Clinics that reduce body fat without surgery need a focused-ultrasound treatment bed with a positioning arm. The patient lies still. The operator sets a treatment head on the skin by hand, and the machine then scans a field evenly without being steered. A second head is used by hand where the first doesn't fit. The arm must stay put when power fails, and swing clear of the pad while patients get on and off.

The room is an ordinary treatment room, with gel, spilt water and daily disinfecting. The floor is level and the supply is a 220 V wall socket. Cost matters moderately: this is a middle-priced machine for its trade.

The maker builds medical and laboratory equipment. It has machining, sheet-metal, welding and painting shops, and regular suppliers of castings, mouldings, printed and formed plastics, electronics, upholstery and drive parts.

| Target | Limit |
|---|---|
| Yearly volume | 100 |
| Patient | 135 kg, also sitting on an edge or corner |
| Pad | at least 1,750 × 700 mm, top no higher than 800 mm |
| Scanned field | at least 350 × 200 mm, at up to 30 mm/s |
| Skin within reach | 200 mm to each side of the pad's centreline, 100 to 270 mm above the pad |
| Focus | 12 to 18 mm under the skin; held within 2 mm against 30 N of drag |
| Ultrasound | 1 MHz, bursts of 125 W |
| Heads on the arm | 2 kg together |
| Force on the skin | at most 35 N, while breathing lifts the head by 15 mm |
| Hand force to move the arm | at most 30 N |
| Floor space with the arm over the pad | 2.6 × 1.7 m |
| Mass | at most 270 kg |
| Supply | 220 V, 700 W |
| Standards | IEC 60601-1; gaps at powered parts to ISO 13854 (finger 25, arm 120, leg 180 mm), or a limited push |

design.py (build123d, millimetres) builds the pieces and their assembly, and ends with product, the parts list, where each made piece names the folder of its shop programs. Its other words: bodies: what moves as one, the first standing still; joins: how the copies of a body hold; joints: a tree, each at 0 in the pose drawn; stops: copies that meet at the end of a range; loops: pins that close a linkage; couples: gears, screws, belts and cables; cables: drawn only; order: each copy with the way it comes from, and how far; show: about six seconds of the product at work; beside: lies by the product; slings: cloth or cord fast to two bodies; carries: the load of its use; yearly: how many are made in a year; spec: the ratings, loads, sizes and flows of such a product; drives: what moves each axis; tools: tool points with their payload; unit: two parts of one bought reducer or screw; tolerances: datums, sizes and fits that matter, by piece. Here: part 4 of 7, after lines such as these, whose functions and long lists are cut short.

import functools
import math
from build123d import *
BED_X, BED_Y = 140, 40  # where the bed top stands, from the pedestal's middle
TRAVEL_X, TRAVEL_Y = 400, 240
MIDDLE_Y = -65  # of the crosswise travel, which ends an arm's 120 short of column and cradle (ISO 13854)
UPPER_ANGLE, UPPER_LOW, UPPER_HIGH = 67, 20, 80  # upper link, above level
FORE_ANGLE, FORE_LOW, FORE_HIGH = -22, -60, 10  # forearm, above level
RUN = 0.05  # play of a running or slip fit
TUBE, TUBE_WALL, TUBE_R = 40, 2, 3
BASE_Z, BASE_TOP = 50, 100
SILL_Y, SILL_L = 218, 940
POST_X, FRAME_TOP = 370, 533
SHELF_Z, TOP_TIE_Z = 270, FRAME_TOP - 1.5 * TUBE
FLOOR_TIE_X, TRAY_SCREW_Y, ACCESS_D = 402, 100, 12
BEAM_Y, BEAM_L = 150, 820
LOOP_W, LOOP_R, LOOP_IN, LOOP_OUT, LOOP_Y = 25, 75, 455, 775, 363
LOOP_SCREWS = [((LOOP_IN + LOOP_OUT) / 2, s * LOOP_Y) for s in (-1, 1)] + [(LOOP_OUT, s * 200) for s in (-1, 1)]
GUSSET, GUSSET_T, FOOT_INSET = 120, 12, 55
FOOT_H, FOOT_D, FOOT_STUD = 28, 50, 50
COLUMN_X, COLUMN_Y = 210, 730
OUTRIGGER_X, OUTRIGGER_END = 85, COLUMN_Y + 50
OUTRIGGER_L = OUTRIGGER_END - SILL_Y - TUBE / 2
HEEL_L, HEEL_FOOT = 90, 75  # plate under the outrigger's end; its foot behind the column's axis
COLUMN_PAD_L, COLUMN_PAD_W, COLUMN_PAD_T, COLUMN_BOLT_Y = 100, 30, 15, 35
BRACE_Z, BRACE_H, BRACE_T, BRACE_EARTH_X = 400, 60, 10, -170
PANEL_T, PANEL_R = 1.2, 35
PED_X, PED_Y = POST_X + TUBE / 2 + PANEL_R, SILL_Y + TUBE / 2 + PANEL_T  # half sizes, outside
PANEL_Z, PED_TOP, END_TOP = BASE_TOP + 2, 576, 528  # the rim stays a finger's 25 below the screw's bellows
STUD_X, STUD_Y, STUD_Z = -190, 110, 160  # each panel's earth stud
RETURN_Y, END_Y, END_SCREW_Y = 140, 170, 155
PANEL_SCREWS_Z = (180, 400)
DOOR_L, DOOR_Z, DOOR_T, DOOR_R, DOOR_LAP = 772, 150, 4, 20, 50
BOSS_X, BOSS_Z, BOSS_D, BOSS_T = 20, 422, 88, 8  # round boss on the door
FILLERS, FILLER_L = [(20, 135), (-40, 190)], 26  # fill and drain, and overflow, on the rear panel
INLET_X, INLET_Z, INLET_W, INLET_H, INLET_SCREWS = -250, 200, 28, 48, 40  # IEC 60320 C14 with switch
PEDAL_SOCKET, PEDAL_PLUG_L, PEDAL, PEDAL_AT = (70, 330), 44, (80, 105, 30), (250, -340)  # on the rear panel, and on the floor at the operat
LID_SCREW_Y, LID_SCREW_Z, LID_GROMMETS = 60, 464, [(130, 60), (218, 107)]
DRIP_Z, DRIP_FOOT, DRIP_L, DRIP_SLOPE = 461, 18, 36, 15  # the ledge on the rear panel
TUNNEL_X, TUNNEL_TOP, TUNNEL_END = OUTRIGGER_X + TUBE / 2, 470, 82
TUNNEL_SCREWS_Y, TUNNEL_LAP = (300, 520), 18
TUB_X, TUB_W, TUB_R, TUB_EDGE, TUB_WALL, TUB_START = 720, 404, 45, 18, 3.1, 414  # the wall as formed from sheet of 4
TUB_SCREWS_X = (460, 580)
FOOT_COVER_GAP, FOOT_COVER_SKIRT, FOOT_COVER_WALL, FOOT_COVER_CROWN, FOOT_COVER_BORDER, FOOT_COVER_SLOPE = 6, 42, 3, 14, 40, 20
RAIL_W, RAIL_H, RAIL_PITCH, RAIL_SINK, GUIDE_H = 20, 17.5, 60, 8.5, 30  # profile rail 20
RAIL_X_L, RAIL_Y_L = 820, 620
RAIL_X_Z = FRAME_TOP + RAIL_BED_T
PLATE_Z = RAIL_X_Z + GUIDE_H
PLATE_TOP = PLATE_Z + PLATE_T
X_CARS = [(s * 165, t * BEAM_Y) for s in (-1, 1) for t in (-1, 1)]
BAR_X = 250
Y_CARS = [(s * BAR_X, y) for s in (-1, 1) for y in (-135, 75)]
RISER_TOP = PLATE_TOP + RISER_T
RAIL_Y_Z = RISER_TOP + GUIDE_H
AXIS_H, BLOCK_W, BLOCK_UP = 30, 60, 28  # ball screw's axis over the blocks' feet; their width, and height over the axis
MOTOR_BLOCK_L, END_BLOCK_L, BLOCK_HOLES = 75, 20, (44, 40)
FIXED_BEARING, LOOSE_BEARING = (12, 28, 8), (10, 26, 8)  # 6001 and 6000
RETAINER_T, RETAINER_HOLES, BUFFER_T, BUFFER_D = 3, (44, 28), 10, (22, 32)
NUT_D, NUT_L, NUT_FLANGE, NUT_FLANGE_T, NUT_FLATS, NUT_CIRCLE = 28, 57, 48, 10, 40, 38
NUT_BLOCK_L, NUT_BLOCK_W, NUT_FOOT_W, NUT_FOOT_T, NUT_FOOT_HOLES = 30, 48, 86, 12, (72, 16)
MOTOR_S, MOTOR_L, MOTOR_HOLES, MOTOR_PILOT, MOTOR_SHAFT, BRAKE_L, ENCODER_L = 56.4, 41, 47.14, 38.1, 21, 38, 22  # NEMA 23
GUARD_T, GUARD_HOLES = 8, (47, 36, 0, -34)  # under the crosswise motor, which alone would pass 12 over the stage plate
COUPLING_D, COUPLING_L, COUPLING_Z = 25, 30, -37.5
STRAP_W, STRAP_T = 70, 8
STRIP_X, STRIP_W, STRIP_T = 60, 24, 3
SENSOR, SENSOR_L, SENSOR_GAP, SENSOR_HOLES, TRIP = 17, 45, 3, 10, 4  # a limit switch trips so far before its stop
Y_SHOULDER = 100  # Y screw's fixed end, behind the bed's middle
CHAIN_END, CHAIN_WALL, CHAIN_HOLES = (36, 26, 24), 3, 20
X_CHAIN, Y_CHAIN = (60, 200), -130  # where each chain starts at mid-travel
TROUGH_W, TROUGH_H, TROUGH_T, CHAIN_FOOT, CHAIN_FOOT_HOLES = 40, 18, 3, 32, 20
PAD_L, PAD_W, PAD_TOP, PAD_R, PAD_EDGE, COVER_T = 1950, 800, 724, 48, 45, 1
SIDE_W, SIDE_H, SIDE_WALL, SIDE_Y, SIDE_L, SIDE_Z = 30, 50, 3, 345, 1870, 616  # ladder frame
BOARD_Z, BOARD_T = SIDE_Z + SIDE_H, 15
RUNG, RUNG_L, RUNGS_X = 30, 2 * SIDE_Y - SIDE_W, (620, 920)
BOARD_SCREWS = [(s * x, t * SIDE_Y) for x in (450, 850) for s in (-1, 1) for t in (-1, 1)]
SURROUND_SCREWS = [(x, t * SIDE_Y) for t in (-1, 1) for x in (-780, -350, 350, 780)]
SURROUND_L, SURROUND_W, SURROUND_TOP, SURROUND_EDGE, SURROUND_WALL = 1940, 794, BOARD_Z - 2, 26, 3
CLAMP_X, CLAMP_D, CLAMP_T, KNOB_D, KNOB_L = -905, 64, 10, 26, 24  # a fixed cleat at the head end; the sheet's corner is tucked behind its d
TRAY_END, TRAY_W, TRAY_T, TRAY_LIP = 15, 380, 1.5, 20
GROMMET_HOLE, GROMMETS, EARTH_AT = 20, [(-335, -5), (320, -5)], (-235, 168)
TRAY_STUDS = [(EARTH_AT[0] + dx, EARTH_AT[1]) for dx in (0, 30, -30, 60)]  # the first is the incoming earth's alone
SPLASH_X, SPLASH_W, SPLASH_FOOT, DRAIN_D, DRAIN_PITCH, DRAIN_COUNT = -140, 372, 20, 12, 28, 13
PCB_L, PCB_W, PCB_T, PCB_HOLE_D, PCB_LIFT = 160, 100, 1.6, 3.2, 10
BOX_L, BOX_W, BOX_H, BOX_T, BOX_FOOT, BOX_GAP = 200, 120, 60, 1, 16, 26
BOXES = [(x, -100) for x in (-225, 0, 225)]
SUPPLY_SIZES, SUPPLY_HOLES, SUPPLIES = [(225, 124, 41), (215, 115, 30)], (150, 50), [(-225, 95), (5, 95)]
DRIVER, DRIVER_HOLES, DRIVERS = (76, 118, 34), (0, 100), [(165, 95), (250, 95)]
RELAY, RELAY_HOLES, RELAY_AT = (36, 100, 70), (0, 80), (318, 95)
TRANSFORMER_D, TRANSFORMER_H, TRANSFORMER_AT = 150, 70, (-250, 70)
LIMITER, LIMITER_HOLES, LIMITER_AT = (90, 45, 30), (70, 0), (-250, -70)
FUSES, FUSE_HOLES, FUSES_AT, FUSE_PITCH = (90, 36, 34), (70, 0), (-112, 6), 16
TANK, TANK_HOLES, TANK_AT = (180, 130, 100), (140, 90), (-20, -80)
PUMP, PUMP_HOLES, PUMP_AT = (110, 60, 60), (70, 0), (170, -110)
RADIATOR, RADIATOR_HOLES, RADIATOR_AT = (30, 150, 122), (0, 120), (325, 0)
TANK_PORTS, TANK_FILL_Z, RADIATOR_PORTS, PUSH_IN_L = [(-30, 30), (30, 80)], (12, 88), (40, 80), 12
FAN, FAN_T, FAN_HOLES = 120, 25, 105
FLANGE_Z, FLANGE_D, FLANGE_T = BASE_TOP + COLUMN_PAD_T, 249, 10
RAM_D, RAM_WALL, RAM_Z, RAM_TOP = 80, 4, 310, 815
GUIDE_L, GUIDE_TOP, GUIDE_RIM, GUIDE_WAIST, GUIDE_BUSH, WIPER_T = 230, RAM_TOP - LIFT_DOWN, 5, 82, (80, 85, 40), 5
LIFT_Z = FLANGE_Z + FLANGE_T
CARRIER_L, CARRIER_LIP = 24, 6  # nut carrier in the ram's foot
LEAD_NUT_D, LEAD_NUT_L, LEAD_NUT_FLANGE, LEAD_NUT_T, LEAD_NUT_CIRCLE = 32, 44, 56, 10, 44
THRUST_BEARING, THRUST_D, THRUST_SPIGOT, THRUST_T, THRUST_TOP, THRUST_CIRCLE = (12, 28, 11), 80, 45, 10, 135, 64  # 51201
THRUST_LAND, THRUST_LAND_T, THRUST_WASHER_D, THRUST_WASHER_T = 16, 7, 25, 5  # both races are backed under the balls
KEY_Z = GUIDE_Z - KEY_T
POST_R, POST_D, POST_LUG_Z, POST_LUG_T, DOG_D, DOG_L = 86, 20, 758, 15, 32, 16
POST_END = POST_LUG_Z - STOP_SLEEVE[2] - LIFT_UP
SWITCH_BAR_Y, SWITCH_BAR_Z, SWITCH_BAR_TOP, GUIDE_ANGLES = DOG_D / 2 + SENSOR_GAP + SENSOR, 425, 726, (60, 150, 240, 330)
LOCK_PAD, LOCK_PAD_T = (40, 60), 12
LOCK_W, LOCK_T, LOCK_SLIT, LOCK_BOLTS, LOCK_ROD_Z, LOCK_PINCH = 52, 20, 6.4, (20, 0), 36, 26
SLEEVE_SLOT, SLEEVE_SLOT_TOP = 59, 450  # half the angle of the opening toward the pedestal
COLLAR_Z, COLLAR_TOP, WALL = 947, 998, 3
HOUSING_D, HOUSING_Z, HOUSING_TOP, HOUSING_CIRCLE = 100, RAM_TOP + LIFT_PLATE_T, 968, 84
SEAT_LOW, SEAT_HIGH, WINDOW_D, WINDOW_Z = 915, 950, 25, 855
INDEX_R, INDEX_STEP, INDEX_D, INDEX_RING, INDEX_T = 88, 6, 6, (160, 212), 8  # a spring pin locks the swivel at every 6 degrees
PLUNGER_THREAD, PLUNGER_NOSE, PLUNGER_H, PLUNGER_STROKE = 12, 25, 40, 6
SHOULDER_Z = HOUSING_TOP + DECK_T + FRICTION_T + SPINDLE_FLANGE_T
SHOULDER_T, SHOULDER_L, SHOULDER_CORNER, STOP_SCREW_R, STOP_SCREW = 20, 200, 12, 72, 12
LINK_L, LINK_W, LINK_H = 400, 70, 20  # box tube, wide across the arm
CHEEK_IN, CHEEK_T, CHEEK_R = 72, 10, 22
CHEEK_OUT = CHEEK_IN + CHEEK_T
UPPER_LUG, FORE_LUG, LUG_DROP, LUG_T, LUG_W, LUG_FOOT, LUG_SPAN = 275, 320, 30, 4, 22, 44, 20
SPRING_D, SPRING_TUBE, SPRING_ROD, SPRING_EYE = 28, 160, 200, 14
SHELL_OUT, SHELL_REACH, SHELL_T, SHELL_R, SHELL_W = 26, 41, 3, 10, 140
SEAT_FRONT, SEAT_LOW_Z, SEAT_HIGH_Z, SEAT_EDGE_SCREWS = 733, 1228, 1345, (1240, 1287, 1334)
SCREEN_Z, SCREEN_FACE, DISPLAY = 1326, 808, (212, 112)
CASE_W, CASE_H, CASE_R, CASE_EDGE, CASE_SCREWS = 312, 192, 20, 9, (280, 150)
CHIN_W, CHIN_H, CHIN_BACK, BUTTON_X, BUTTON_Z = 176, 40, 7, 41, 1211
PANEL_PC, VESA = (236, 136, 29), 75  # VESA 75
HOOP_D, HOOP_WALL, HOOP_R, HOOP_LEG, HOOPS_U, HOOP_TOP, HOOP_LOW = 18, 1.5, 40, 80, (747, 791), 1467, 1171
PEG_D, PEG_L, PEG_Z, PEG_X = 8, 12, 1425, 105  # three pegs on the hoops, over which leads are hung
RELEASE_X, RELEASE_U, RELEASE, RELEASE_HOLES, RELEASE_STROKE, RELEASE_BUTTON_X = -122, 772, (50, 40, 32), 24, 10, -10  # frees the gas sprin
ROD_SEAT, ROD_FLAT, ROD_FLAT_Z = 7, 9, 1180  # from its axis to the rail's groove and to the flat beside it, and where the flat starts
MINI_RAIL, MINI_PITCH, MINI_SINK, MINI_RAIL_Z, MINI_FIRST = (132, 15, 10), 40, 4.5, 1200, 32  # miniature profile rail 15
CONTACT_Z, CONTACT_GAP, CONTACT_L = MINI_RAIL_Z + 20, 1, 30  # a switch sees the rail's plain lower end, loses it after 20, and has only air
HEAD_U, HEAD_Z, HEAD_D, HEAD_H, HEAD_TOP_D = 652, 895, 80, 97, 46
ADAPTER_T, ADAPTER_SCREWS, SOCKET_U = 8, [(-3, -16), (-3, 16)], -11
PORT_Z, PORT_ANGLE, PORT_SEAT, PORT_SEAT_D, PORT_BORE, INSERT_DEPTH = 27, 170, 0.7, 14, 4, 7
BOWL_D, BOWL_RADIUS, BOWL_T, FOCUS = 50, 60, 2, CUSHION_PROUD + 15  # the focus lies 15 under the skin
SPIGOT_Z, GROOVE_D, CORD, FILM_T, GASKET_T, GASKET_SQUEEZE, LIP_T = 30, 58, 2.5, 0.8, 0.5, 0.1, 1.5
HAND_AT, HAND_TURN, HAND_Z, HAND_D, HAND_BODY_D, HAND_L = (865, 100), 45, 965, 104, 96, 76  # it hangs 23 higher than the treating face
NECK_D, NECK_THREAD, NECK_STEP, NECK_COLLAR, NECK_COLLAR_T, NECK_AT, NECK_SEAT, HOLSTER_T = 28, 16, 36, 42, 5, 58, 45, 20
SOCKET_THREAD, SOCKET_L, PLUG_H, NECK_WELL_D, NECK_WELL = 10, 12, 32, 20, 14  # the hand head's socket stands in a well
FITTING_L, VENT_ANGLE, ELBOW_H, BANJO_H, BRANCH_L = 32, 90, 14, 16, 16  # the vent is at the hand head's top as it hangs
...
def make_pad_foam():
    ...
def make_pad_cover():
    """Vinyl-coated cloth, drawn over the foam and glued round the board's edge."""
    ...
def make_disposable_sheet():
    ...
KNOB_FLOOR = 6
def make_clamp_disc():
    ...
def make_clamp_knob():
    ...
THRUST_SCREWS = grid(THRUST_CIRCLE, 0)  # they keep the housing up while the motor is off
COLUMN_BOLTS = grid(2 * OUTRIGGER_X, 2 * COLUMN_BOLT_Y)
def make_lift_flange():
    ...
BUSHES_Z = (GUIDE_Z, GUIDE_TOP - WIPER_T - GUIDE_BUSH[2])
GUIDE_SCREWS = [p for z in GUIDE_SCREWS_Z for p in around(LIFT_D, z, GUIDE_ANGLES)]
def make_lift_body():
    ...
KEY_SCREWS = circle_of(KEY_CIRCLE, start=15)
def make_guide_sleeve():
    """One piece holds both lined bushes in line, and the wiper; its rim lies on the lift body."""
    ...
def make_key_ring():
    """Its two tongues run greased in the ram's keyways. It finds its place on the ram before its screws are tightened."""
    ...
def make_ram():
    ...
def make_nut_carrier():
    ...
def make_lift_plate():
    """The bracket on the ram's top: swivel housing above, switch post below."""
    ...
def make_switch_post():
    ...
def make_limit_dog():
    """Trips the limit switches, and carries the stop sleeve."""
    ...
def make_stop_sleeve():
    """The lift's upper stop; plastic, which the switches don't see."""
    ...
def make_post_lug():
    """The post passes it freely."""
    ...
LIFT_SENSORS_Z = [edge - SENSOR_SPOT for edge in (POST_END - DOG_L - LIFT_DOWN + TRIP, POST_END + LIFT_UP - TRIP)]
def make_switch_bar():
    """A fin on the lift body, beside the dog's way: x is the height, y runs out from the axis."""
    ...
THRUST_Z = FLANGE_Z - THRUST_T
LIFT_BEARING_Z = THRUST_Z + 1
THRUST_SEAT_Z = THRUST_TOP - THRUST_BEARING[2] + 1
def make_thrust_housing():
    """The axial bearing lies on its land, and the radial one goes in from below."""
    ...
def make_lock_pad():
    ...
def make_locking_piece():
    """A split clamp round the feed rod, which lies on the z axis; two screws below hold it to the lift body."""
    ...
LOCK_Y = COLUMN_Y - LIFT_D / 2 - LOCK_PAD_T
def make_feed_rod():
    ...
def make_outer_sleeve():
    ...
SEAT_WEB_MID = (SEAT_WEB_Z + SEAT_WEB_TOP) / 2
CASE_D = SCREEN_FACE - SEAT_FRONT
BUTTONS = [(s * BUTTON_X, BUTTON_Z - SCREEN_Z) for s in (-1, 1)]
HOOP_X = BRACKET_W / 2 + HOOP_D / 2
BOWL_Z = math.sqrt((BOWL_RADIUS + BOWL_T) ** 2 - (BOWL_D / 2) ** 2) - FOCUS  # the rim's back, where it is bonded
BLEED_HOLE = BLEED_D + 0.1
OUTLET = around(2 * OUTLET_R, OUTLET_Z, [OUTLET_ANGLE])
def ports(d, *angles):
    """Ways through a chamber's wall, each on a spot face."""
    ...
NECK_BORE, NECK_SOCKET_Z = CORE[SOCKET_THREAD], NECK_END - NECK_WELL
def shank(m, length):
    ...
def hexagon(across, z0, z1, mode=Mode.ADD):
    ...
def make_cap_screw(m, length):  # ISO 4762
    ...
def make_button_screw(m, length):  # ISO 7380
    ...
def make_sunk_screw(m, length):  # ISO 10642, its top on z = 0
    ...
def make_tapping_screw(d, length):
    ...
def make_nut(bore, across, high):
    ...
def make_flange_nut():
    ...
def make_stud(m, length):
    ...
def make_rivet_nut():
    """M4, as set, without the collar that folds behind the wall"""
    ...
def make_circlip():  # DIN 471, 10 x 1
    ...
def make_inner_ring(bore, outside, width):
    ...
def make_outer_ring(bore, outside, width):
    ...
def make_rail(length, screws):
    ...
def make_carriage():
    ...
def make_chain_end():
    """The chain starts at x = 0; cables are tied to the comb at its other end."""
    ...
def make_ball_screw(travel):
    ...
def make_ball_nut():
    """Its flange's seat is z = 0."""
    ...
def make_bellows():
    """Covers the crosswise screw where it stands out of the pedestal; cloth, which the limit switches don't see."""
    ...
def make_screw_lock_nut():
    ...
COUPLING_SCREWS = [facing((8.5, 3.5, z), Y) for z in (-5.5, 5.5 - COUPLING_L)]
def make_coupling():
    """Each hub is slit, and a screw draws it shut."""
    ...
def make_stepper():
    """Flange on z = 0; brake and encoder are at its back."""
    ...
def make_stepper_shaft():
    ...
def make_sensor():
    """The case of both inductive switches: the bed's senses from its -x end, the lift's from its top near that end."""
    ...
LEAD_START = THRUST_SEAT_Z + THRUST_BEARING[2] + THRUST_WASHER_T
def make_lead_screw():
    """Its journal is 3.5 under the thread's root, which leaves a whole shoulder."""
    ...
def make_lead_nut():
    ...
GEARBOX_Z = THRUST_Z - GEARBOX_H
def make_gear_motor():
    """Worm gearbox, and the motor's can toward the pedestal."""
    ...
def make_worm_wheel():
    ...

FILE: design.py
@functools.cache
def make_spring_tube():
    """Along -x from its eye."""
    with BuildPart() as tube:
        disc(18, -5.5, 5.5)
        block(-16, 0, -6, 6, -5.5, 5.5)
        with Locations(facing((-16, 0, 0), -X)):
            Cylinder(SPRING_D / 2, SPRING_TUBE - 16, align=LOW)
        holes([facing((-SPRING_TUBE, 0, 0), -X)], 10.1, SPRING_TUBE - 80)
        disc(8.1, -6, 6, mode=Mode.SUBTRACT)
    return tube.part


PIN_COLLAR, PIN_TIP = (9, 4), PLUNGER_NOSE + PLUNGER_STROKE


def make_index_plunger():
    """Its hexagon bears on z = 0."""
    with BuildPart() as plunger:
        turned([(0, -PLUNGER_NOSE), (PLUNGER_THREAD, -PLUNGER_NOSE), (PLUNGER_THREAD, 0), (14, 0), (14, PLUNGER_H - 8), (7, PLUNGER_H - 6), (7, PLUNGER_H), (0, PLUNGER_H)])
        hexagon(17, 0, 7)
        disc(INDEX_D, -PLUNGER_NOSE, 0, mode=Mode.SUBTRACT)
        disc(PIN_COLLAR[0] + 0.1, 0, PIN_COLLAR[1] + PLUNGER_STROKE, mode=Mode.SUBTRACT)
    return plunger.part


def make_index_pin():
    d, (collar, high) = INDEX_D - RUN, PIN_COLLAR
    with BuildPart() as pin:
        turned([(0, -PIN_TIP), (d - 2, -PIN_TIP), (d, 1 - PIN_TIP), (d, 0), (collar, 0), (collar, high), (0, high)])
    return pin.part


def make_levelling_foot():
    with BuildPart() as foot:
        turned([(0, 0), (FOOT_D, 0), (FOOT_D, 4.4), (22, 16), (12, 17), (12, FOOT_H + FOOT_STUD), (0, FOOT_H + FOOT_STUD)])
        hexagon(17, FOOT_H - 7, FOOT_H)
    return foot.part


# ---------------------------------------------------------------- Bought electrics and cooling: each stands on z = 0
def cased(size, fixings):
    Box(*size, align=LOW)
    holes(beneath(grid(*fixings), 0), 4, 6)


def make_supply(size):
    length, width, high = size
    with BuildPart() as supply:
        cased(size, SUPPLY_HOLES)
        block(length / 2 - 17, length / 2, -width / 2, width / 2, high / 2, high, Mode.SUBTRACT)  # terminals
        holes([Pos(-40, 0, high)], 58, 2)  # fan
    return supply.part


def make_driver():
    with BuildPart() as driver:
        cased(DRIVER, DRIVER_HOLES)
        block(-DRIVER[0] / 2, 12 - DRIVER[0] / 2, -45, 45, DRIVER[2] / 2, DRIVER[2], Mode.SUBTRACT)  # plugs
    return driver.part


def make_safety_relay():
    with BuildPart() as relay:
        cased(RELAY, RELAY_HOLES)
        for s in (-1, 1):
            block(-RELAY[0], RELAY[0], s * 32, s * RELAY[1], RELAY[2] - 20, RELAY[2], Mode.SUBTRACT)  # terminals
    return relay.part


def make_transformer():
    with BuildPart() as transformer:
        disc(TRANSFORMER_D, 0, TRANSFORMER_H)
        fillet(transformer.edges().group_by(Axis.Z)[-1], 16)
        holes(beneath([(0, 0)], 0), 8, 20)
    return transformer.part


def make_inrush_limiter():
    length, width, high = LIMITER
    with BuildPart() as limiter:
        cased(LIMITER, LIMITER_HOLES)
        for s in (-1, 1):
            block(s * (length / 2 - 14), s * length, -width, width, high / 2, high, Mode.SUBTRACT)  # terminals
    return limiter.part


def make_fuse_block():
    """Its fuses stand under a lid, with a terminal behind each."""
    length, width, high = FUSES
    with BuildPart() as fuses:
        cased(FUSES, FUSE_HOLES)
        block(-length, length, width / 2 - 12, width, high / 2, high, Mode.SUBTRACT)
    return fuses.part


def push_in_ports(places):
    """Each grips a tube of 6."""
    with Locations(*places):
        Cylinder(6, PUSH_IN_L, align=LOW)
    holes([p * Pos(0, 0, PUSH_IN_L) for p in places], 6.1, PUSH_IN_L - 2)


def make_tank():
    length, width, high = TANK
    with BuildPart() as tank:
        cased(TANK, TANK_HOLES)
        fillet(tank.edges().filter_by(Axis.Z), 12)
        disc(45, high, high + 14, (-45, -25))  # cap with the level switch
        push_in_ports([facing((length / 2, y, z), X) for y, z in TANK_PORTS])
        push_in_ports([facing((x - TANK_AT[0], width / 2, z), Y) for (x, _), z in zip(FILLERS, TANK_FILL_Z)])
    return tank.part


def make_pump():
    length, width, high = PUMP
    with BuildPart() as pump:
        cased((length, width, 8), PUMP_HOLES)
        with Locations(facing((-length / 2, 0, high / 2 + 3), X)):
            Cylinder(high / 2 - 3, length, align=LOW)
        push_in_ports([facing((-length / 2, 0, high / 2), -X), facing((-35, 0, high - 2), Z)])
    return pump.part


def make_radiator():
    with BuildPart() as radiator:
        cased(RADIATOR, RADIATOR_HOLES)
        holes([facing((-RADIATOR[0] / 2, y, z), -X) for y, z in grid(FAN_HOLES, FAN_HOLES, 0, RADIATOR[2] / 2)], 4, 7)
        for k in range(-5, 6):
            block(-RADIATOR[0], RADIATOR[0], -46, 46, RADIATOR[2] / 2 + 9 * k - 3, RADIATOR[2] / 2 + 9 * k + 3, Mode.SUBTRACT)
        push_in_ports([facing((-RADIATOR[0] / 2, -68, z), -X) for z in RADIATOR_PORTS])
    return radiator.part


def make_fan():
    with BuildPart() as fan:
        Box(FAN, FAN, FAN_T, align=LOW)
        disc(FAN - 4, 0, FAN_T, mode=Mode.SUBTRACT)
        disc(42, 0, FAN_T)
        with Locations((0, 0, 1.5)), PolarLocations(39, 4):
            Box(40, 5, 3)
        with Locations((0, 0, 14)), PolarLocations(37, 7):
            Box(36, 24, 1.5, rotation=(35, 0, 0))
        holes(on_top(grid(FAN_HOLES, FAN_HOLES), FAN_T), 4.3, FAN_T)
    return fan.part


@functools.cache
def make_grommet():
    """Its tapered lip is pushed through the sheet."""
    with BuildPart() as grommet:
        turned([(15, -2), (GROMMET_HOLE - 1, -2), (GROMMET_HOLE + 2, -0.5), (GROMMET_HOLE + 2, 0), (GROMMET_HOLE, 0), (GROMMET_HOLE, TRAY_T), (25, TRAY_T), (25, TRAY_T + 2), (15, TRAY_T + 2)])
    return grommet.part


def make_filler_coupling():
    """It shuts when the hose is pulled off."""
    with BuildPart() as coupling:
        turned([(0, -FILLER_L), (12, -FILLER_L), (12, -12), (16, -12), (16, 0), (22, 0), (22, 14), (20, 16), (9, 16), (9, 4), (0, 4)])
        holes(beneath([(0, 0)], -FILLER_L), 6.1, PUSH_IN_L)
    return coupling.part


def make_pedal_socket():
    with BuildPart() as socket:
        turned([(0, -18), (13, -18), (13, -12), (16, -12), (16, 0), (20, 0), (20, 3), (18, 3), (18, PEDAL_PLUG_L - 14), (9, PEDAL_PLUG_L), (0, PEDAL_PLUG_L)])
    return socket.part


def make_foot_switch():
    """The treadle rises toward the lead at +y."""
    width, length, high = PEDAL
    with BuildPart() as pedal:
        with BuildSketch():
            RectangleRounded(width, length, 10)
        extrude(amount=8)
        with BuildSketch(Plane.YZ):
            Polygon((3 - length / 2, 8), (length / 2 - 3, 8), (length / 2 - 3, high), (3 - length / 2, high / 2), align=None)
        extrude(amount=width / 2 - 3, both=True)
    return pedal.part


def make_mains_inlet():
    with BuildPart() as inlet:
        block(-25, 25, -28, 28, 0, 3)
        block(0.5 - INLET_W / 2, INLET_W / 2 - 0.5, 0.5 - INLET_H / 2, INLET_H / 2 - 0.5, -30, 0)
        block(-12, 12, -21, -4, -13, 3, Mode.SUBTRACT)  # the socket
        block(-9, 9, 9, 21, 3, 7)  # the rocker
        holes(on_top(grid(INLET_SCREWS, 0), 3), 3.2, 3)
    return inlet.part


@functools.cache
def make_panel_button(head, rise):
    with BuildPart() as button:
        turned([(0, -30), (15, -30), (15, -12), (16, -12), (16, 0), (20, 0), (20, rise * 0.4), (head, rise * 0.5), (head, rise - 2), (head - 4, rise, 2), (0, rise)])
    return button.part


def make_touch_panel():
    with BuildPart() as panel:
        Box(*PANEL_PC, align=LOW)
        holes(beneath(grid(VESA, VESA), 0), 4, 10)
    return panel.part


def make_release_case():
    with BuildPart() as release:
        Box(*RELEASE, align=LOW)
        fillet(release.edges().filter_by(Axis.Z), 8)
        holes(on_top(grid(RELEASE_HOLES, 0), RELEASE[2]), 4, RELEASE[2])
        holes(on_top(grid(RELEASE_HOLES, 0), RELEASE[2]), 8, RELEASE[2] - 4)
    return release.part


def make_release_button():
    """Its stroke opens two valves of 200 N by 0.5 each, and draws the index pin by 6 against 12 N: 27 N, and 40 with the cables' friction."""
    with BuildPart() as button:
        turned([(0, 0), (14, 0), (14, RELEASE_STROKE), (22, RELEASE_STROKE), (22, RELEASE_STROKE + 4), (14, RELEASE_STROKE + 8, 4), (0, RELEASE_STROKE + 8)])
    return button.part


def make_tube_plug():
    shank = HOOP_D - 2 * HOOP_WALL + 0.08  # tight in the tube's bore
    with BuildPart() as plug:
        ribs = [point for z in (-9, -6, -3) for point in ((shank - 2.4, z - 1), (shank, z), (shank, z + 0.9), (shank - 2.4, z + 0.9))]
        turned([(0, -10), *ribs, (shank - 2.4, 0), (HOOP_D, 0), (HOOP_D - 6, 3, 3), (0, 3)])
    return plug.part


def make_frame_plug():
    bore = TUBE - 2 * TUBE_WALL + 0.08
    with BuildPart() as plug:
        for size, r, z, high in ((TUBE, TUBE_R, 0, 3), (bore - 2.4, 1, -13, 13), *[(bore, TUBE_R - TUBE_WALL, z, 0.9) for z in (-11, -7, -3)]):
            with BuildSketch(Plane.XY.offset(z)):
                RectangleRounded(size, size, r)
            extrude(amount=high)
        block(3 - bore / 2, bore / 2 - 3, 3 - bore / 2, bore / 2 - 3, -13, 0, Mode.SUBTRACT)
    return plug.part


def make_star_knob(d, high, m, stud):
    with BuildPart() as knob:
        turned([*shank(m, stud), (m, 0), (12, 0), (12, high - 10), (d, high - 8), (d, high), (0, high)])
        with Locations((0, 0, high - 4)), PolarLocations(0.6 * d, 6):
            Cylinder(0.16 * d, 12, mode=Mode.SUBTRACT)
    return knob.part


def make_peg_knob():
    with BuildPart() as knob:
        turned([*shank(4, 6), (4, 0), (9, 0), (9, 3), (16, 4), (16, 9), (12, 11, 2), (0, 11)])
    return knob.part


# ---------------------------------------------------------------- Bought parts of the heads
@functools.cache
def make_bowl():
    """The focusing ceramic; the centre of its sphere is the focus."""
    inner, outer, back = BOWL_RADIUS, BOWL_RADIUS + BOWL_T, BOWL_D - 5
    with BuildPart() as bowl:
        turned([(0, inner - FOCUS), (BOWL_D, math.sqrt(inner**2 - (BOWL_D / 2) ** 2) - FOCUS, -inner), (BOWL_D, BOWL_Z), (back, BOWL_Z),
                (back, math.sqrt(outer**2 - (back / 2) ** 2) - FOCUS), (0, outer - FOCUS, outer)])
        disc(BLEED_HOLE, 0, outer, mode=Mode.SUBTRACT)
    return bowl.part


@functools.cache
def make_o_ring():
    with BuildPart() as seal:
        Torus((GROOVE_D + CORD) / 2, CORD / 2)
    return seal.part


@functools.cache
def make_water_fitting():
    """Socket and plug as one, coupled, with both valves open"""
    with BuildPart() as fitting:
        hexagon(12, 0, 4)
        turned([(0, -4), (5, -4), (5, 0), (10, 0), (10, 8), (11.8, 8), (11.8, 18), (10, 18), (10, FITTING_L), (0, FITTING_L)])
        holes([Pos(0, 0, FITTING_L)], 6.1, PUSH_IN_L)
        holes([Pos(0, 0, FITTING_L)], 2.5, FITTING_L + 4)
    return fitting.part


def branched_fitting(high, branch_z):
    """An M5 stud with a swivelling branch toward +x, which grips a tube of 4."""
    hexagon(9, 0, 3)
    turned([(0, -4), (5, -4), (5, 0), (9, 0), (9, high), (0, high)])
    with Locations(facing((0, 0, branch_z), X)):
        Cylinder(4, BRANCH_L, align=LOW)
    holes([facing((BRANCH_L, 0, branch_z), X)], 4.1, 10)
    holes([facing((BRANCH_L, 0, branch_z), X)], 2, BRANCH_L)
    disc(2.5, -4, branch_z + 1, mode=Mode.SUBTRACT)


def make_vent_elbow():
    with BuildPart() as elbow:
        branched_fitting(ELBOW_H, ELBOW_H - 5)
    return elbow.part


def make_vent_banjo():
    """Under the outlet's coupling, where the vent joins the flow."""
    with BuildPart() as banjo:
        branched_fitting(BANJO_H, BANJO_H / 2)
        holes([Pos(0, 0, BANJO_H)], 2.5, BANJO_H)
        holes([Pos(0, 0, BANJO_H)], 5, 5)
    return banjo.part


def make_coax_socket():
    with BuildPart() as socket:
        turned([(0, -SOCKET_L), (SOCKET_THREAD, -SOCKET_L), (SOCKET_THREAD, 0), (12.5, 0), (12.5, 12), (12, 12), (12, PLUG_H - 4), (9, PLUG_H), (0, PLUG_H)])
    return socket.part


# ---------------------------------------------------------------- Where things stand
def plane(origin, x, z):
    return Plane(origin, x_dir=x, z_dir=z).location


def within(frame, places):
    return [frame * p for p in places]


def both_sides(frame, w):
    """Places at w to each side of a frame's middle, looking outward."""
    return [frame * Pos(0, 0, w), frame * Rot(180, 0, 0) * Pos(0, 0, w)]


FLIP, ACROSS = Rot(180, 0, 0), Rot(0, 0, 90)
ENDS = [Rot(0, 0, 0), Rot(0, 0, 180)]
STAGE, BED, COLUMN = Pos(BED_X, 0, 0), Pos(BED_X, BED_Y, 0), Pos(COLUMN_X, COLUMN_Y, 0)
FORWARD = COLUMN * Rot(0, 0, -90)
ARM = plane((COLUMN_X, COLUMN_Y, 0), -Y, -X)
CONSOLE = plane((COLUMN_X, COLUMN_Y - SEAT_FRONT, SCREEN_Z), X, -Y)
SILL_MID = (BASE_Z + BASE_TOP) / 2
GUSSETS = [Pos(s * LOOP_OUT, t * LOOP_Y, BASE_Z - GUSSET_T) * Rot(0, 0, 90 * k) for k, (s, t) in enumerate(((1, 1), (-1, 1), (-1, -1), (1, -1)))]
FEET = [*[(s * (LOOP_OUT - FOOT_INSET), t * (LOOP_Y - FOOT_INSET)) for s in (-1, 1) for t in (-1, 1)], (COLUMN_X, COLUMN_Y + HEEL_FOOT)]
TRAY_TIES = [(FLOOR_TIE_X, BASE_TOP), (POST_X, SHELF_Z)]
LOW_TRAY, SHELF = Pos(0, 0, BASE_TOP), Pos(0, 0, SHELF_Z)
FAN_AT = plane((RADIATOR_AT[0] - RADIATOR[0] / 2, RADIATOR_AT[1], BASE_TOP + TRAY_T + RADIATOR[2] / 2), Y, -X)
DOOR = plane((0, -PED_Y, 0), X, -Y)
INLET = plane((INLET_X, PED_Y, INLET_Z), -X, Y)
PANEL_ENDS = [plane((s * PED_X, 0, 0), s * Y, s * X) for s in (-1, 1)]
RIVET_NUTS = [*[end * p for end in ENDS for p in on_top(LOOP_SCREWS, BASE_TOP)],
              *[facing((s * POST_X, t * (SILL_Y + TUBE / 2), z), t * Y) for s in (-1, 1) for t in (-1, 1) for z in PANEL_SCREWS_Z],
              *[facing((COLUMN_X + s * TUNNEL_X, y, SILL_MID), s * X) for s in (-1, 1) for y in TUNNEL_SCREWS_Y],
              *[p for x, z in TRAY_TIES for p in on_top(grid(2 * x, 2 * TRAY_SCREW_Y), z)],
              *within(BED, beneath(SURROUND_SCREWS, SIDE_Z))]
FRAME_PLUGS = [*on_top(grid(2 * POST_X, 2 * SILL_Y), FRAME_TOP), *[plane((s * BEAM_L / 2, t * BEAM_Y, FRAME_TOP - TUBE / 2), Y, s * X) for t in (-1, 1) for s in (-1, 1)]]
STUDS = [*[("Cooling tray", LOW_TRAY * Pos(*at, 0), TRAY_T) for at in TRAY_STUDS], ("Control shelf", SHELF * Pos(*EARTH_AT, TRAY_T) * FLIP, TRAY_T),  # each earth stud's sheet, place and grip
         ("Front panel", facing((STUD_X, -PED_Y, STUD_Z), Y), PANEL_T), ("Rear panel", facing((STUD_X, PED_Y, STUD_Z), -Y), PANEL_T),
         *[(name, end * Pos(STUD_Y, STUD_Z, PANEL_T) * FLIP, PANEL_T) for name, end in zip(("Head end panel", "Foot end panel"), PANEL_ENDS)]]
FILLER_PLACES = [facing((x, PED_Y, z), Y) for x, z in FILLERS]
PEDAL_PLUG = facing((PEDAL_SOCKET[0], PED_Y, PEDAL_SOCKET[1]), Y)
EARTH_SCREW = facing((BRACE_EARTH_X, SILL_Y + TUBE / 2 - BRACE_T, BRACE_Z), -Y)
DRIVES = [plane((X_SHOULDER, 0, PLATE_Z - AXIS_H), Y, X), BED * plane((0, Y_SHOULDER, RISER_TOP + AXIS_H), -X, -Y)]
TRAVELS = (TRAVEL_X, TRAVEL_Y)
FAR_ENDS = [d * Pos(0, 0, thread_length(t)) for d, t in zip(DRIVES, TRAVELS)]
NUTS = [d * Pos(0, 0, nut_block_at(run) - NUT_BLOCK_L / 2) for d, run in zip(DRIVES, RUNS)]
NUT_FOOT_SCREWS = [facing((x, AXIS_H - NUT_FOOT_T, z), -Y) for x, z in grid(*NUT_FOOT_HOLES, 0, NUT_BLOCK_L / 2)]
MOTORS = [d * Pos(0, 0, -MOTOR_BLOCK_L) for d in DRIVES]
STRAPS = [[d * plane((0, -AXIS_H, s), X, -Y) for s in straps_at(t)] for d, t in zip(DRIVES, TRAVELS)]
STRIPS = [d * plane((-STRIP_X, -AXIS_H, 0), -X, Y) for d in DRIVES]
SENSORS = [*[strip * Pos(0, y, STRIP_T) for strip, t in zip(STRIPS, TRAVELS) for y in sensors_at(t)],
           *[COLUMN * plane((POST_R, SWITCH_BAR_Y, z), -Z, -Y) for z in LIFT_SENSORS_Z]]
FIXED_BEARINGS = [*[d * Pos(0, 0, -k * FIXED_BEARING[2]) for d in DRIVES for k in (2, 1)], COLUMN * Pos(0, 0, LIFT_BEARING_Z)]
X_RAILS = [Pos(0, s * BEAM_Y, RAIL_X_Z) for s in (-1, 1)]
Y_RAILS = [BED * Pos(s * BAR_X, 0, RAIL_Y_Z) * ACROSS * FLIP for s in (-1, 1)]
TROUGH_FLOOR = PLATE_Z - CHAIN_SPAN
CHAIN_ENDS = [plane((*X_CHAIN, TROUGH_FLOOR), -X, Z), STAGE * plane((*X_CHAIN, PLATE_Z), -X, -Z),
              STAGE * plane((CHAIN_BRACKET_X + TROUGH_T, Y_CHAIN, RUNG_Z), -Y, X), BED * plane((BAR_X - RUNG / 2, Y_CHAIN - MIDDLE_Y, RUNG_Z), -Y, -X)]
PAD = BED * Pos(0, 0, BOARD_Z)
CLAMP = PAD * facing((CLAMP_X, -PAD_W / 2, CLAMP_Z), -Y)
LOCK = plane((COLUMN_X, LOCK_Y, BRACE_Z), X, -Y)
TAPERS = [COLUMN * Pos(0, 0, SEAT_HIGH), COLUMN * Pos(0, 0, SEAT_LOW) * FLIP]
PLUNGER = FORWARD * Pos(-INDEX_R, 0, SHOULDER_Z + SHOULDER_T)
LINKS = [ARM * Pos(p) * Rot(0, 0, a) for p, a in ((PIVOT_A, UPPER_ANGLE), (PIVOT_B, UPPER_ANGLE), (PIVOT_C, FORE_ANGLE), (PIVOT_D, FORE_ANGLE))]
OUTWARD = [link * FLIP if k % 2 else link for k, link in enumerate(LINKS)]  # y looks away from the other link of the pair
HUBS = [*[link * Pos(LINK_L, 0, 0) * Rot(0, 0, 180) for link in LINKS], *LINKS[2:]]
SHELLS = [link * plane((0, SHELL_OUT, 0), X, -Y) for link in OUTWARD]
LUGS = [LINKS[0] * Pos(UPPER_LUG, -LUG_DROP, 0), LINKS[2] * Pos(FORE_LUG, -LUG_DROP, 0)]
SPRINGS = [(pin, eye, math.degrees(math.atan2(eye.Y - pin.Y, eye.X - pin.X))) for pin, eye in ((UPPER_PIN, UPPER_EYE), (FORE_PIN, FORE_EYE))]
BIG_PINS = [ARM * Pos(p) for p in (PIVOT_A, PIVOT_B)]
PINS = [ARM * Pos(p) for p in (UPPER_PIN, END_A, END_B, PIVOT_C, PIVOT_D, FORE_PIN, END_C, END_D)]
CHEEKS = [ARM * Pos(0, 0, CHEEK_IN), ARM * Pos(0, 0, -CHEEK_OUT)]
SEAT_WEB = ARM * plane((SEAT_WEB_U, SEAT_WEB_MID, 0), Y, X)
HOOPS = [*[CONSOLE * Pos(0, HOOP_TOP - SCREEN_Z, u - SEAT_FRONT) for u in HOOPS_U], *[CONSOLE * Pos(0, HOOP_LOW - SCREEN_Z, u - SEAT_FRONT) * FLIP for u in HOOPS_U]]
PEGS = [HOOPS[0] * facing((-HOOP_X - HOOP_D / 2, PEG_Z - HOOP_TOP, 0), -X), HOOPS[3] * facing((PEG_X, HOOP_D / 2, 0), Y), HOOPS[1] * facing((PEG_X, -HOOP_D / 2, 0), -Y)]
PANEL_BACK = CASE_D - WALL - PANEL_PC[2]
RELEASE_AT = CONSOLE * plane((RELEASE_X, -CASE_H / 2, RELEASE_U - SEAT_FRONT), X, -Y)
SURROUND = BED * Pos(0, 0, SURROUND_TOP) * FLIP
STOP_BUTTONS = [CONSOLE * Pos(*BUTTONS[0], CASE_D - CHIN_BACK), SURROUND * STOP_HOLE]
START_BUTTON = CONSOLE * Pos(*BUTTONS[1], CASE_D - CHIN_BACK)
ROD_FACE = FORWARD * plane((ROD_U - ROD_SEAT, 0, 0), Z, -X)  # x is the height
CONTACT = ROD_FACE * Pos(CONTACT_Z, 0, MINI_RAIL[2] + CONTACT_GAP) * FLIP
HEAD = FORWARD * Pos(HEAD_U, 0, HEAD_Z)
HAND_BACKWARD = polar(1, HAND_TURN)
NECK = Pos(COLUMN_X - HAND_AT[1], COLUMN_Y - HAND_AT[0], HAND_Z)
HAND = NECK * plane(-NECK_AT * HAND_BACKWARD, polar(1, HAND_TURN + 90), HAND_BACKWARD)
HEADS = [HEAD, HAND]
FITTINGS = [*within(HEAD, ports(HEAD_D, PORT_ANGLE) + OUTLET), *within(HAND, [*ports(HAND_D, PORT_ANGLE), Pos(0, 0, HAND_L + BANJO_H)])]
VENT = HAND * plane(polar(HAND_D / 2 - PORT_SEAT, VENT_ANGLE) + PORT_Z * Z, -X, polar(1, VENT_ANGLE))
BANJO = HAND * Pos(0, 0, HAND_L) * Rot(0, 0, 130)
SOCKETS = [HEAD * Pos(SOCKET_U, 0, HEAD_H), NECK * Pos(0, 0, NECK_SOCKET_Z)]


def times(piece, places):
    return [p * piece for p in places]


def through_cheeks(points, depth=0):
    return [p for at in points for p in both_sides(ARM * Pos(*at), CHEEK_OUT - depth)]


if __name__ == "__main__":
    assembly = Compound(children=[
        # Base
        *times(make_sill(), on_top(grid(0, 2 * SILL_Y), SILL_MID)),  # Sill
        *times(make_cross_tie(), [Pos(s * x, 0, z - TUBE / 2) * ACROSS for x, z in TRAY_TIES for s in (-1, 1)]),  # Cross tie
        *times(make_top_tie(), [Pos(s * POST_X, 0, TOP_TIE_Z) * Rot(0, 0, 90 * s) for s in (-1, 1)]),  # Top tie
        *times(make_upright(), [plane((s * POST_X, t * SILL_Y, (BASE_TOP + FRAME_TOP) / 2), Z, t * Y) for s in (-1, 1) for t in (-1, 1)]),  # Upright
        *times(make_beam(), on_top(grid(0, 2 * BEAM_Y), FRAME_TOP - TUBE / 2)),  # Beam
        *times(make_rail_bed(), on_top(grid(0, 2 * BEAM_Y), FRAME_TOP)),  # Rail bed
        *times(make_drive_ledge(), STRAPS[0]),  # Drive ledge
        plane((0, SILL_Y + (TUBE - BRACE_T) / 2, BRACE_Z), X, -Y) * make_brace_bar(),  # Brace bar-1
        Pos(0, X_CHAIN[1], TROUGH_FLOOR - TROUGH_T) * make_chain_trough(),  # Chain trough-1
        *times(make_foot_loop(), [end * Pos(0, 0, SILL_MID) for end in ENDS]),  # Foot loop
        *times(make_foot_gusset(), GUSSETS),  # Foot gusset
        *times(make_outrigger(), [Pos(COLUMN_X + s * OUTRIGGER_X, OUTRIGGER_END - OUTRIGGER_L / 2, SILL_MID) * ACROSS * Rot(90 + 90 * s, 0, 0) for s in (-1, 1)]),  # Outrigger
        Pos(*FEET[-1], BASE_Z - GUSSET_T) * make_heel_plate(),  # Heel plate-1
        *times(make_column_pad(), [COLUMN * Pos(s * OUTRIGGER_X, 0, BASE_TOP + COLUMN_PAD_T / 2) * ACROSS for s in (-1, 1)]),  # Column pad
        *times(make_rivet_nut(), RIVET_NUTS),  # Rivet nut
        *times(make_frame_plug(), FRAME_PLUGS),  # Frame plug
        *times(make_levelling_foot(), on_top(FEET, 0)),  # Levelling foot
        *times(make_nut(12, 18, 6), beneath(FEET, BASE_Z - GUSSET_T)),  # Foot nut
        *times(make_foot_cover(), [end * Pos(LOOP_MID, 0, BASE_TOP - FOOT_COVER_SKIRT) for end in ENDS]),  # Foot cover
        *times(make_button_screw(4, 12), [end * p for end in ENDS for p in on_top(LOOP_SCREWS, BASE_TOP + FOOT_COVER_WALL)]),  # Foot cover screw
        # Pedestal
        plane((0, -PED_Y, 0), Z, Y) * make_front_panel(),  # Front panel-1
        plane((0, PED_Y, 0), Z, -Y) * make_rear_panel(),  # Rear panel-1
        PANEL_ENDS[0] * make_end_panel(),  # Head end panel-1
        PANEL_ENDS[1] * make_end_panel(),  # Foot end panel-1
        *times(make_tapping_screw(4.2, 9.5), [end * Pos(s * END_SCREW_Y, z, PANEL_T) for end in PANEL_ENDS for z in PANEL_SCREWS_Z for s in (-1, 1)]),  # End panel screw
        DOOR * make_door(),  # Door-1
        DOOR * Pos(BOSS_X, BOSS_Z, DOOR_T) * make_door_boss(),  # Door boss-1
        *times(make_button_screw(4, 16), [DOOR * Pos(s * POST_X, z, DOOR_T) for z in PANEL_SCREWS_Z for s in (-1, 1)]),  # Door screw
        *times(make_button_screw(4, 10), [facing((s * POST_X, PED_Y, z), Y) for z in PANEL_SCREWS_Z for s in (-1, 1)]),  # Rear panel screw
        plane((0, PED_Y - PANEL_T, DRIP_Z), -X, -Y) * make_drip_ledge(),  # Drip ledge-1
        LID * ACROSS * make_drip_lid(),  # Drip lid-1
        *times(make_tapping_screw(4.2, 9.5), LID_SCREWS),  # Lid screw
        COLUMN * plane((0, 0, TUNNEL_TOP), -Y, -Z) * make_tunnel_roof(),  # Tunnel roof-1
        *times(make_tunnel_side(), [ARM * Pos(0, 0, w) for w in (TUNNEL_X, -TUNNEL_X - PANEL_T)]),  # Tunnel side
        *times(make_button_screw(4, 10), [facing((COLUMN_X + s * (TUNNEL_X + PANEL_T), y, SILL_MID), s * X) for y in TUNNEL_SCREWS_Y for s in (-1, 1)]),  # Tunnel screw
        *times(make_tub_end(), [end * Pos(TUB_START, 0, PED_TOP) * FLIP for end in ENDS]),  # Tub end
        *times(make_button_screw(4, 10), [end * p for end in ENDS for p in beneath([(x, s * BEAM_Y) for x in TUB_SCREWS_X for s in (-1, 1)], FRAME_TOP - TUB_WALL)]),  # Tub screw
        INLET * make_mains_inlet(),  # Mains inlet-1
        *times(make_tapping_screw(2.9, 9.5), within(INLET, on_top(grid(INLET_SCREWS, 0), 3))),  # Inlet screw
        *times(make_filler_coupling(), FILLER_PLACES),  # Filler coupling

        *times(make_nut(16, 19, 3), [p * Pos(0, 0, -PANEL_T) * FLIP for p in FILLER_PLACES]),  # Filler nut
        PEDAL_PLUG * make_pedal_socket(),  # Pedal socket-1
        PEDAL_PLUG * Pos(0, 0, -PANEL_T) * FLIP * make_nut(16, 19, 3),  # Socket nut-1
        Pos(*PEDAL_AT, 0) * make_foot_switch(),  # Foot switch-1
        # Cooling and electrics
        LOW_TRAY * make_cooling_tray(),  # Cooling tray-1
        SHELF * make_control_shelf(),  # Control shelf-1
        *times(make_button_screw(4, 10), [p for x, z in TRAY_TIES for p in on_top(grid(2 * x, 2 * TRAY_SCREW_Y), z + TRAY_T)]),  # Tray screw
        *times(make_grommet(), on_top(GROMMETS, SHELF_Z) + within(LID, on_top(LID_GROMMETS, 0))),  # Grommet
        *times(make_stud(4, 12), [stud for _, stud, _ in STUDS]),  # Earth stud
        *times(make_flange_nut(), [stud * Pos(0, 0, t) for _, stud, t in STUDS]),  # Earth nut
        EARTH_SCREW * make_button_screw(4, 8),  # Earth screw-1
        LOW_TRAY * Pos(*TRANSFORMER_AT, TRAY_T) * make_transformer(),  # Transformer-1
        LOW_TRAY * Pos(*TRANSFORMER_AT, 0) * FLIP * make_button_screw(8, 16),  # Transformer screw-1
        LOW_TRAY * Pos(*LIMITER_AT, TRAY_T) * make_inrush_limiter(),  # Inrush limiter-1
        LOW_TRAY * Pos(SPLASH_X, 0, TRAY_T) * ACROSS * make_splash_wall(),  # Splash wall-1
        *times(make_tapping_screw(3.5, 9.5), on_top(SPLASH_SCREWS, BASE_TOP + 2 * TRAY_T)),  # Splash screw
        LOW_TRAY * Pos(*TANK_AT, TRAY_T) * make_tank(),  # Tank-1
        LOW_TRAY * Pos(*PUMP_AT, TRAY_T) * make_pump(),  # Pump-1
        LOW_TRAY * Pos(*RADIATOR_AT, TRAY_T) * make_radiator(),  # Radiator-1
        FAN_AT * make_fan(),  # Fan-1
        *times(make_button_screw(4, 30), within(FAN_AT, on_top(grid(FAN_HOLES, FAN_HOLES), FAN_T))),  # Fan screw
        *times(make_button_screw(4, 6), beneath(COOLING_SCREWS, BASE_TOP)),  # Cooling screw
        SHELF * Pos(*SUPPLIES[0], TRAY_T) * make_supply(SUPPLY_SIZES[0]),  # Power supply-1
        SHELF * Pos(*SUPPLIES[1], TRAY_T) * make_supply(SUPPLY_SIZES[1]),  # Amplifier supply-1
        *times(make_driver(), on_top(DRIVERS, SHELF_Z + TRAY_T)),  # Stepper driver
        SHELF * Pos(*RELAY_AT, TRAY_T) * make_safety_relay(),  # Safety relay-1
        SHELF * Pos(*FUSES_AT, TRAY_T) * make_fuse_block(),  # Fuse block-1
        *times(make_button_screw(4, 6), beneath(UNIT_SCREWS, SHELF_Z)),  # Unit screw
        *times(ring(3, 4.2, PCB_LIFT), on_top(STANDOFFS, SHELF_Z)),  # Standoff
        SHELF * Pos(*BOXES[0], PCB_LIFT) * make_screen_board(),  # Screen board-1
        SHELF * Pos(*BOXES[1], PCB_LIFT) * make_head_board(),  # Head board-1
        SHELF * Pos(*BOXES[2], PCB_LIFT) * make_bedside_board(),  # Bedside board-1
        *times(make_cap_screw(3, 6), on_top(STANDOFFS, SHELF_Z + PCB_LIFT + PCB_T)),  # Board screw
        *times(make_control_box(), beneath(BOXES, SHELF_Z + TRAY_T + BOX_H)),  # Control box
        *times(make_tapping_screw(3.5, 9.5), on_top(BOX_SCREWS, SHELF_Z + TRAY_T + BOX_T)),  # Box screw
        # Bed stage
        *times(make_rail(RAIL_X_L, RAIL_X_HOLES), X_RAILS),  # X rail
        *times(make_carriage(), within(STAGE, on_top(X_CARS, RAIL_X_Z))),  # X carriage
        *times(make_rail(RAIL_Y_L, RAIL_Y_HOLES), Y_RAILS),  # Y rail
        *times(make_carriage(), [STAGE * p * ACROSS * FLIP for p in on_top(Y_CARS, RAIL_Y_Z)]),  # Y carriage
        *times(make_cap_screw(5, 16), [r * Pos(x, 0, RAIL_H - RAIL_SINK) for r in X_RAILS for x in RAIL_X_HOLES]),  # X rail screw
        *times(make_cap_screw(5, 16), [r * Pos(x, 0, RAIL_H - RAIL_SINK) for r in Y_RAILS for x in RAIL_Y_HOLES]),  # Y rail screw
        STAGE * Pos(0, 0, PLATE_Z) * make_stage_plate(),  # Stage plate-1
        *times(make_sunk_screw(5, 20), within(STAGE, on_top(X_CAR_HOLES, PLATE_TOP))),  # X carriage screw
        *times(make_carriage_riser(), within(STAGE, on_top(grid(2 * BAR_X, 0), PLATE_TOP))),  # Carriage riser
        *times(make_cap_screw(5, 30), within(STAGE, beneath(Y_CAR_HOLES, PLATE_Z))),  # Y carriage screw
        STAGE * Pos(0, Y_NUT, PLATE_TOP) * make_nut_riser(),  # Nut riser-1
        *times(make_motor_block(), DRIVES),  # Motor block
        *times(make_end_block(), FAR_ENDS),  # End block
        *times(make_sunk_screw(6, 16), [s * Pos(x, y, STRAP_T) for pair in STRAPS for s, rows in zip(pair, (4, 2)) for x, y in sorted(grid(*BLOCK_HOLES), key=lambda p: p[1])[:rows]]),  # Block screw
        *times(make_inner_ring(*FIXED_BEARING), FIXED_BEARINGS),  # Fixed bearing inner
        *times(make_outer_ring(*FIXED_BEARING), FIXED_BEARINGS),  # Fixed bearing outer
        *times(make_inner_ring(*LOOSE_BEARING), FAR_ENDS),  # Floating bearing inner
        *times(make_outer_ring(*LOOSE_BEARING), FAR_ENDS),  # Floating bearing outer
        *times(make_circlip(), [far * Pos(0, 0, LOOSE_BEARING[2]) for far in FAR_ENDS]),  # Circlip
        *times(make_bearing_retainer(), DRIVES),  # Bearing retainer
        *times(make_cap_screw(4, 10), [d * p for d in DRIVES for p in on_top(grid(*RETAINER_HOLES), RETAINER_T)]),  # Retainer screw
        *times(make_end_buffer(), [p for d, far in zip(DRIVES, FAR_ENDS) for p in (d * Pos(0, 0, RETAINER_T), far * FLIP)]),  # End buffer
        DRIVES[0] * make_ball_screw(TRAVEL_X),  # X ball screw-1
        DRIVES[1] * make_ball_screw(TRAVEL_Y),  # Y ball screw-1
        NUTS[0] * make_ball_nut(),  # X ball nut-1
        NUTS[1] * make_ball_nut(),  # Y ball nut-1
        *times(make_nut_block(), NUTS),  # Nut block
        *times(make_cap_screw(5, 12), [n * p for n in NUTS for p in beneath(circle_of(NUT_CIRCLE), 5.5 - NUT_FLANGE_T)]),  # Ball nut screw
        *times(make_cap_screw(6, 20), within(NUTS[0], NUT_FOOT_SCREWS)),  # X nut block screw
        *times(make_cap_screw(6, 30), within(NUTS[1], NUT_FOOT_SCREWS)),  # Y nut block screw
        NUTS[1] * Pos(0, 0, NUT_BLOCK_L) * make_bellows(),  # Screw bellows-1
        *times(make_screw_lock_nut(), [d * Pos(0, 0, -2 * FIXED_BEARING[2]) for d in DRIVES]),  # Ball screw lock nut
        *times(make_coupling(), [d * Pos(0, 0, COUPLING_Z) for d in DRIVES]),  # Coupling
        *times(make_cap_screw(3, 10), [d * Pos(0, 0, COUPLING_Z) * p for d in DRIVES for p in COUPLING_SCREWS]),  # Coupling screw
        *times(make_stepper(), MOTORS),  # Stepper motor
        *times(make_stepper_shaft(), MOTORS),  # Stepper shaft
        *times(make_cap_screw(4, 12), [m * p for m in MOTORS for p in beneath(grid(MOTOR_HOLES, MOTOR_HOLES), -5)]),  # Motor screw
        DRIVES[1] * make_motor_guard(),  # Motor guard-1
        *times(make_sunk_screw(4, 16), within(DRIVES[1], guard_places(BLOCK_UP + GUARD_T))),  # Guard screw
        STRIPS[0] * make_x_switch_strip(),  # X switch strip-1
        STRIPS[1] * make_y_switch_strip(),  # Y switch strip-1
        *times(make_button_screw(4, 10), [strip * Pos(0, y, STRIP_T) for strip, t in zip(STRIPS, TRAVELS) for y in straps_at(t)]),  # Strip screw
        *times(make_sensor(), SENSORS[:6]),  # Proximity switch
        *times(make_sensor(), SENSORS[6:]),  # Lift switch
        *times(make_button_screw(3, 20), [s * p for s in SENSORS for p in on_top(grid(SENSOR_HOLES, 0), SENSOR)]),  # Switch screw
        STAGE * Pos(CHAIN_BRACKET_X, Y_CHAIN, PLATE_TOP) * Rot(0, 0, -90) * make_chain_bracket(),  # Chain bracket-1
        *times(make_chain_end(), CHAIN_ENDS),  # Chain end
        *times(make_button_screw(4, 8), [*[end * p for end in CHAIN_ENDS for p in on_top(CHAIN_SCREWS, CHAIN_WALL)], *within(STAGE, on_top(CHAIN_BRACKET_HOLES, PLATE_TOP + TROUGH_T))]),  # Chain screw
        # Bed top
        *times(make_side_rail(), within(BED, on_top(grid(0, 2 * SIDE_Y), RUNG_Z))),  # Side rail
        *times(make_rung(), [BED * Pos(s * x, 0, RUNG_Z) * ACROSS for x in RUNGS_X for s in (-1, 1)]),  # Rung
        *times(make_rail_bar(), [BED * Pos(s * BAR_X, 0, RUNG_Z) * ACROSS for s in (-1, 1)]),  # Rail bar
        *times(make_drive_strap(), STRAPS[1]),  # Drive strap
        *times(make_sunk_screw(6, 16), [s * p for s in STRAPS[1] for p in on_top(grid(2 * BAR_X, STRAP_SCREW_PITCH), STRAP_T)]),  # Strap screw
        SURROUND * make_surround(),  # Surround-1
        *times(make_button_screw(4, 12), within(BED, beneath(SURROUND_SCREWS, SIDE_Z - SURROUND_WALL))),  # Surround screw
        PAD * make_pad_board(),  # Pad board-1
        PAD * make_pad_foam(),  # Pad foam-1
        PAD * make_pad_cover(),  # Pad cover-1
        PAD * make_disposable_sheet(),  # Disposable sheet-1
        *times(make_tapping_screw(4.8, 13), within(BED, beneath(BOARD_SCREWS, BOARD_Z - SIDE_WALL))),  # Pad screw
        CLAMP * make_clamp_disc(),  # Clamp disc-1
        CLAMP * Pos(0, 0, CLAMP_T) * make_clamp_knob(),  # Clamp knob-1
        CLAMP * Pos(0, 0, CLAMP_T + KNOB_FLOOR) * make_tapping_screw(4.2, 38),  # Clamp screw-1
        # Lift column
        COLUMN * Pos(0, 0, FLANGE_Z) * make_lift_flange(),  # Lift flange-1
        *times(make_cap_screw(10, 20), within(COLUMN, on_top(COLUMN_BOLTS, LIFT_Z))),  # Column bolt
        COLUMN * make_lift_body(),  # Lift body-1
        COLUMN * Pos(0, 0, POST_LUG_Z) * make_post_lug(),  # Post lug-1
        COLUMN * plane((0, SWITCH_BAR_Y, 0), Z, Y) * make_switch_bar(),  # Switch bar-1
        LOCK * Pos(0, -LOCK_ROD_Z, -LOCK_PAD_T / 2) * ACROSS * make_lock_pad(),  # Lock pad-1
        LOCK * make_locking_piece(),  # Locking piece-1
        *times(make_cap_screw(8, 30), within(LOCK, on_top(grid(*LOCK_BOLTS, 0, -LOCK_ROD_Z), LOCK_T))),  # Lock screw
        LOCK * facing((-LOCK_W / 2, LOCK_PINCH - 1, LOCK_T / 2), -X) * make_cap_screw(8, 50),  # Pinch screw-1
        facing((COLUMN_X, SILL_Y + TUBE / 2, BRACE_Z), Y) * make_feed_rod(),  # Feed rod-1
        facing((COLUMN_X, SILL_Y + TUBE / 2 - BRACE_T, BRACE_Z), -Y) * make_cap_screw(12, 30),  # Feed rod bolt-1
        COLUMN * make_guide_sleeve(),  # Guide sleeve-1
        COLUMN * Pos(0, 0, KEY_Z) * make_key_ring(),  # Key ring-1
        *times(make_cap_screw(6, 30), within(COLUMN, beneath(KEY_SCREWS, KEY_Z))),  # Key ring screw
        *times(ring(*GUIDE_BUSH), [COLUMN * Pos(0, 0, z) for z in BUSHES_Z]),  # Guide bush
        COLUMN * Pos(0, 0, GUIDE_TOP - WIPER_T) * ring(RAM_D, RAM_D + 13, WIPER_T - 0.5),  # Wiper-1
        *times(make_button_screw(6, 10), within(COLUMN, GUIDE_SCREWS)),  # Guide screw
        COLUMN * make_thrust_housing(),  # Thrust housing-1
        *times(make_sunk_screw(6, 20), within(COLUMN, beneath(THRUST_SCREWS, THRUST_Z))),  # Thrust screw
        COLUMN * Pos(0, 0, THRUST_SEAT_Z) * ring(THRUST_BEARING[0] + 2, THRUST_BEARING[1], THRUST_BEARING[2] / 2),  # Thrust bearing seat-1
        COLUMN * Pos(0, 0, THRUST_SEAT_Z + THRUST_BEARING[2] / 2) * ring(THRUST_BEARING[0], THRUST_BEARING[1] - 0.4, THRUST_BEARING[2] / 2),  # Thrust bearing runner-1
        COLUMN * Pos(0, 0, LEAD_START - THRUST_WASHER_T) * ring(THRUST_BEARING[0] + 0.1, THRUST_WASHER_D, THRUST_WASHER_T),  # Thrust washer-1
        COLUMN * make_gear_motor(),  # Lift motor-1
        COLUMN * make_worm_wheel(),  # Lift worm wheel-1
        *times(make_cap_screw(6, 65), within(COLUMN, beneath(circle_of(THRUST_CIRCLE), GEARBOX_Z))),  # Lift motor screw
        COLUMN * make_lead_screw(),  # Lead screw-1
        COLUMN * Pos(0, 0, RAM_Z - CARRIER_LIP) * make_lead_nut(),  # Lead nut-1
        *times(make_cap_screw(5, 20), within(COLUMN, beneath(circle_of(LEAD_NUT_CIRCLE), RAM_Z - CARRIER_LIP - LEAD_NUT_T))),  # Lead nut screw
        COLUMN * Pos(0, 0, RAM_Z - CARRIER_LIP) * make_nut_carrier(),  # Nut carrier-1
        COLUMN * make_ram(),  # Ram-1
        COLUMN * Pos(0, 0, RAM_TOP) * make_lift_plate(),  # Lift plate-1
        COLUMN * Pos(POST_R, 0, POST_END) * make_switch_post(),  # Switch post-1
        COLUMN * Pos(POST_R, 0, POST_END - DOG_L) * make_limit_dog(),  # Limit dog-1
        COLUMN * Pos(POST_R, 0, POST_END) * make_stop_sleeve(),  # Stop sleeve-1
        *times(make_cap_screw(10, 30), [COLUMN * Pos(POST_R, 0, HOUSING_Z), COLUMN * Pos(POST_R, 0, POST_END - DOG_L) * FLIP]),  # Post screw
        COLUMN * Rot(0, 0, SLEEVE_SLOT) * make_outer_sleeve(),  # Outer sleeve-1
